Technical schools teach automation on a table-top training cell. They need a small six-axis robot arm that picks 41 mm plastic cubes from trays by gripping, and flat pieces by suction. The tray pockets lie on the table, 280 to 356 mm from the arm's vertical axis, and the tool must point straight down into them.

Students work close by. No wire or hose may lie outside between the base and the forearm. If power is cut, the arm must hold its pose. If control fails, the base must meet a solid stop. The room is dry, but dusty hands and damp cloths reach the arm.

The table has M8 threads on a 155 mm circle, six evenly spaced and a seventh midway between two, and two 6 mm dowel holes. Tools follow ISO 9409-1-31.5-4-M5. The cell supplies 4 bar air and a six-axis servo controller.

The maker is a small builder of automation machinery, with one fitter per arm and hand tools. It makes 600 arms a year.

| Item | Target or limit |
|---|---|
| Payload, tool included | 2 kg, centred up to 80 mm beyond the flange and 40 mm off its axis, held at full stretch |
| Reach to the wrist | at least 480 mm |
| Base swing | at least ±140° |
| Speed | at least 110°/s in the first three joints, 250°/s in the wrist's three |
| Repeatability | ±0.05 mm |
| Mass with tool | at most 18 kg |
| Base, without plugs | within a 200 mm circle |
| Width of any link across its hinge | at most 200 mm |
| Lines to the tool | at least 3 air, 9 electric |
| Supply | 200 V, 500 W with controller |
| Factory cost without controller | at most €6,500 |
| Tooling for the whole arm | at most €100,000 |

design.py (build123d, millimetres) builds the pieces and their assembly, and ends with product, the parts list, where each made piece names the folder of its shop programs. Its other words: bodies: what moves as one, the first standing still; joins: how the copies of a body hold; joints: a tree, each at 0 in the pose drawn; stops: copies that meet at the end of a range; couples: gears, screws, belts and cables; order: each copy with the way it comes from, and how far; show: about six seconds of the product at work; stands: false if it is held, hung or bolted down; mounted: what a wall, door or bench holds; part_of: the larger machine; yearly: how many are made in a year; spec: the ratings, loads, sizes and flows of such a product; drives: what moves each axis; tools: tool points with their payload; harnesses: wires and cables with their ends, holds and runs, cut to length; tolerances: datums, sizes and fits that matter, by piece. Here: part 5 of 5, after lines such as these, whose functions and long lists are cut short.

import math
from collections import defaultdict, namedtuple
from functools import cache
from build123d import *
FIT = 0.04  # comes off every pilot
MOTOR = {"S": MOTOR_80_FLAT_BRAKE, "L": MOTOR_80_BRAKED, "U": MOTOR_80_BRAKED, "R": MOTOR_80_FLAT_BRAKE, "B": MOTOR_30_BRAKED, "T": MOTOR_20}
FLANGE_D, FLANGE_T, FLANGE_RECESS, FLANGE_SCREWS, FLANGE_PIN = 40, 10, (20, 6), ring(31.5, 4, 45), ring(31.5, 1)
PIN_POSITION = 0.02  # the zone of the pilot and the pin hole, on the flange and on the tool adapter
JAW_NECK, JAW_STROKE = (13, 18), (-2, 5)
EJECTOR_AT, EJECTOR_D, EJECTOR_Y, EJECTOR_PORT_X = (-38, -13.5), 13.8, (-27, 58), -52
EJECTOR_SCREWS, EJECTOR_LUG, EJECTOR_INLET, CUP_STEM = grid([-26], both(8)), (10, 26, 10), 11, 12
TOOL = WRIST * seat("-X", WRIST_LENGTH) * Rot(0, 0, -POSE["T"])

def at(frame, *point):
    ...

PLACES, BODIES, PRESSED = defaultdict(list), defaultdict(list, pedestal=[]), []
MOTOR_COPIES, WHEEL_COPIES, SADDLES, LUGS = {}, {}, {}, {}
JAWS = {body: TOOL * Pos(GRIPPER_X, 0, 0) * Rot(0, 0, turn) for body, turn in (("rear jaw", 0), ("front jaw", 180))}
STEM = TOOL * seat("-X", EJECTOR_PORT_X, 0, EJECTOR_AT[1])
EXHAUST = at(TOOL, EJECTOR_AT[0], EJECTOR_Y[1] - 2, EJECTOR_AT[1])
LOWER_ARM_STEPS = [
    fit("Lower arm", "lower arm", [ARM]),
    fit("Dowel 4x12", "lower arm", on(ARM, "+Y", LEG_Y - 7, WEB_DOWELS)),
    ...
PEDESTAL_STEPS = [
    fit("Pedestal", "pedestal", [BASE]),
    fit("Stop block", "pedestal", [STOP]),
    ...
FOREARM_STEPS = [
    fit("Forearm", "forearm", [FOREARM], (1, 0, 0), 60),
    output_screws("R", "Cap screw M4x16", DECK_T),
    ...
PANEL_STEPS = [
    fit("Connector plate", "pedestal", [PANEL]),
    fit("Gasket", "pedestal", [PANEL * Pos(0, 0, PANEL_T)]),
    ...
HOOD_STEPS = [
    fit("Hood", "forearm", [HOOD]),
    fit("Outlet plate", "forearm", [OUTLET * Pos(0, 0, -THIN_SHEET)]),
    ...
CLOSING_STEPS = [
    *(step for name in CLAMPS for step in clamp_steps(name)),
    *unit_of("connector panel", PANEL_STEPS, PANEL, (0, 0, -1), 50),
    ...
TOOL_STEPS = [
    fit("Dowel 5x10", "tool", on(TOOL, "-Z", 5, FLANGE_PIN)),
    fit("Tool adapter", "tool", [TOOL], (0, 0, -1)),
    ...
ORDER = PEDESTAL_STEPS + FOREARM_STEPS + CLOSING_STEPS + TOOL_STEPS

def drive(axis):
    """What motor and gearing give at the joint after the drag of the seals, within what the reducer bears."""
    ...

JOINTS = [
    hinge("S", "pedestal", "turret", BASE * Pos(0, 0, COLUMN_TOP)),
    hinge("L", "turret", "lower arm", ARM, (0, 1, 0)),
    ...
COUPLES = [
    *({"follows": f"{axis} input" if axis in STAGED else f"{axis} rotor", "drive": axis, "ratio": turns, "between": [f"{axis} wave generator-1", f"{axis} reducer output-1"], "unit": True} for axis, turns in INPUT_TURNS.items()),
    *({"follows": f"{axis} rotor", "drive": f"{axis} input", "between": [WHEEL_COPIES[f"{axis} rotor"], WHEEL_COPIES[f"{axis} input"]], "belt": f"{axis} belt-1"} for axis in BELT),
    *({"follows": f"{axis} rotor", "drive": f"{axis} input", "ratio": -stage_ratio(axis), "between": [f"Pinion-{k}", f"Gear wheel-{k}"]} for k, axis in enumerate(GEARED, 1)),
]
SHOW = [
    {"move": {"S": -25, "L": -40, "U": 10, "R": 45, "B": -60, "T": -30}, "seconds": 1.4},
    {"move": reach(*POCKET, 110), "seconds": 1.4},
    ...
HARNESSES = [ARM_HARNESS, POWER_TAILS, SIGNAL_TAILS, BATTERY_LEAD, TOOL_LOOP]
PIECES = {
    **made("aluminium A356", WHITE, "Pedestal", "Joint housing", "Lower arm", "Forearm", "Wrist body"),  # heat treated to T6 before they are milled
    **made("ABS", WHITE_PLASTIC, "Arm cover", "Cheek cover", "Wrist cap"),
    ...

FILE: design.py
product = {
    "name": "Six-axis robot arm, 2 kg payload, with gripper and suction cup",
    "yearly": 600,
    "pieces": PIECES,
    "bodies": BODIES,
    "joins": [
        *PRESSED,
        ["Dowel 5x10-1", "Tool adapter-1", "press"],
        ["Battery-1", "Battery clip-1", "clamp"],
        *([*pair, "clamp"] for pair in SADDLES.values()),
        *([seal, seat_of, "glue"] for seal, seat_of in {
            "Arm cover seal-1": "Lower arm-1", "Arm cover seal-2": "Support leg-1", "Cheek cover seal-1": "Forearm-1", "Cheek cover seal-2": "Forearm-1",
            "Hatch gasket-1": "Joint housing-1", "Hatch gasket-2": "Joint housing-2", "Hood gasket-1": "Forearm-1", "Wrist gasket-1": "Wrist body-1",
        }.items()),
        ["Outlet socket-1", "Outlet plate-1", "press"],  # it snaps in; its catches are left out
        ["Tool plug-1", "Outlet socket-1", "press"],  # it is latched, and its two buttons let it go
        ["Suction cup-1", "Cup stem-1", "press"],  # stretched over a barb
        *(join for k in (1, 2) for join in (
            [f"Dowel 4x12-{k}", "Lower arm-1", "press"],
            [f"Grease plug-{k}", f"Joint housing-{k}", "press"],
        )),
    ],
    "joints": JOINTS,  # the six ranges are the controller's; the stop dog meets the bumper just beyond each end of S
    "stops": [stop for k, jaw in enumerate(JAWS, 1) for stop in (
        {"joint": jaw, "at": 0, "between": [f"Finger-{k}", "Cube-1"]},
        {"joint": jaw, "at": JAW_STROKE[1], "between": [f"Gripper jaw-{k}", "Gripper body-1"]},
    )],
    "couples": COUPLES,
    "drives": [
        *(drive(axis) for axis in MOTOR),
        # 40 N a jaw at 4 bar; a pinion in the gripper makes both jaws move as one
        *({"joint": jaw, "by": ["Gripper body-1", f"Gripper jaw-{k}"], "rated": 40, "peak": 50, "speed": 100} for k, jaw in enumerate(JAWS, 1)),
    ],
    "tools": [{"on": "Tool flange-1", "at": at(TOOL, 0, 0, 0), "payload_kg": 2}],
    "harnesses": HARNESSES,
    "tolerances": {
        "Tool flange": {"features": [{"at": [0, 0, 1], "position": PIN_POSITION}, {"at": [*FLANGE_PIN[0], 1], "position": PIN_POSITION}]},
        "Tool adapter": {"features": [{"at": [0, 0, 1], "d": FLANGE_RECESS[0] - FIT, "position": PIN_POSITION}, {"at": [*FLANGE_PIN[0], -1], "position": PIN_POSITION}]},
    },
    "order": ORDER,
    "show": SHOW,
    "stands": False,
    "part_of": "training cell's table",
    "mounted": ["Pedestal-1"],
    "spec": {
        "grams": 15550,  # 15.1 kg of arm, and an estimated 0.45 kg of tool
        "volts": 200,
        "watts": 500,  # with the controller, which has the mains switch and the fuses
        "mates": [["Tool flange-1", "PCD 31.5"]],
        "flows": [
            {"of": "air", "bar": 4, "bore": 2, "in": at(TOOL, EJECTOR_AT[0], EJECTOR_Y[0] - EJECTOR_INLET + 2, EJECTOR_AT[1]), "out": EXHAUST},
            {"of": "air", "bar": 0.8, "bore": 2, "in": at(STEM, 0, 0, CUP_STEM + 5), "out": EXHAUST},  # a vacuum of 0.8 bar
        ],
    },
}
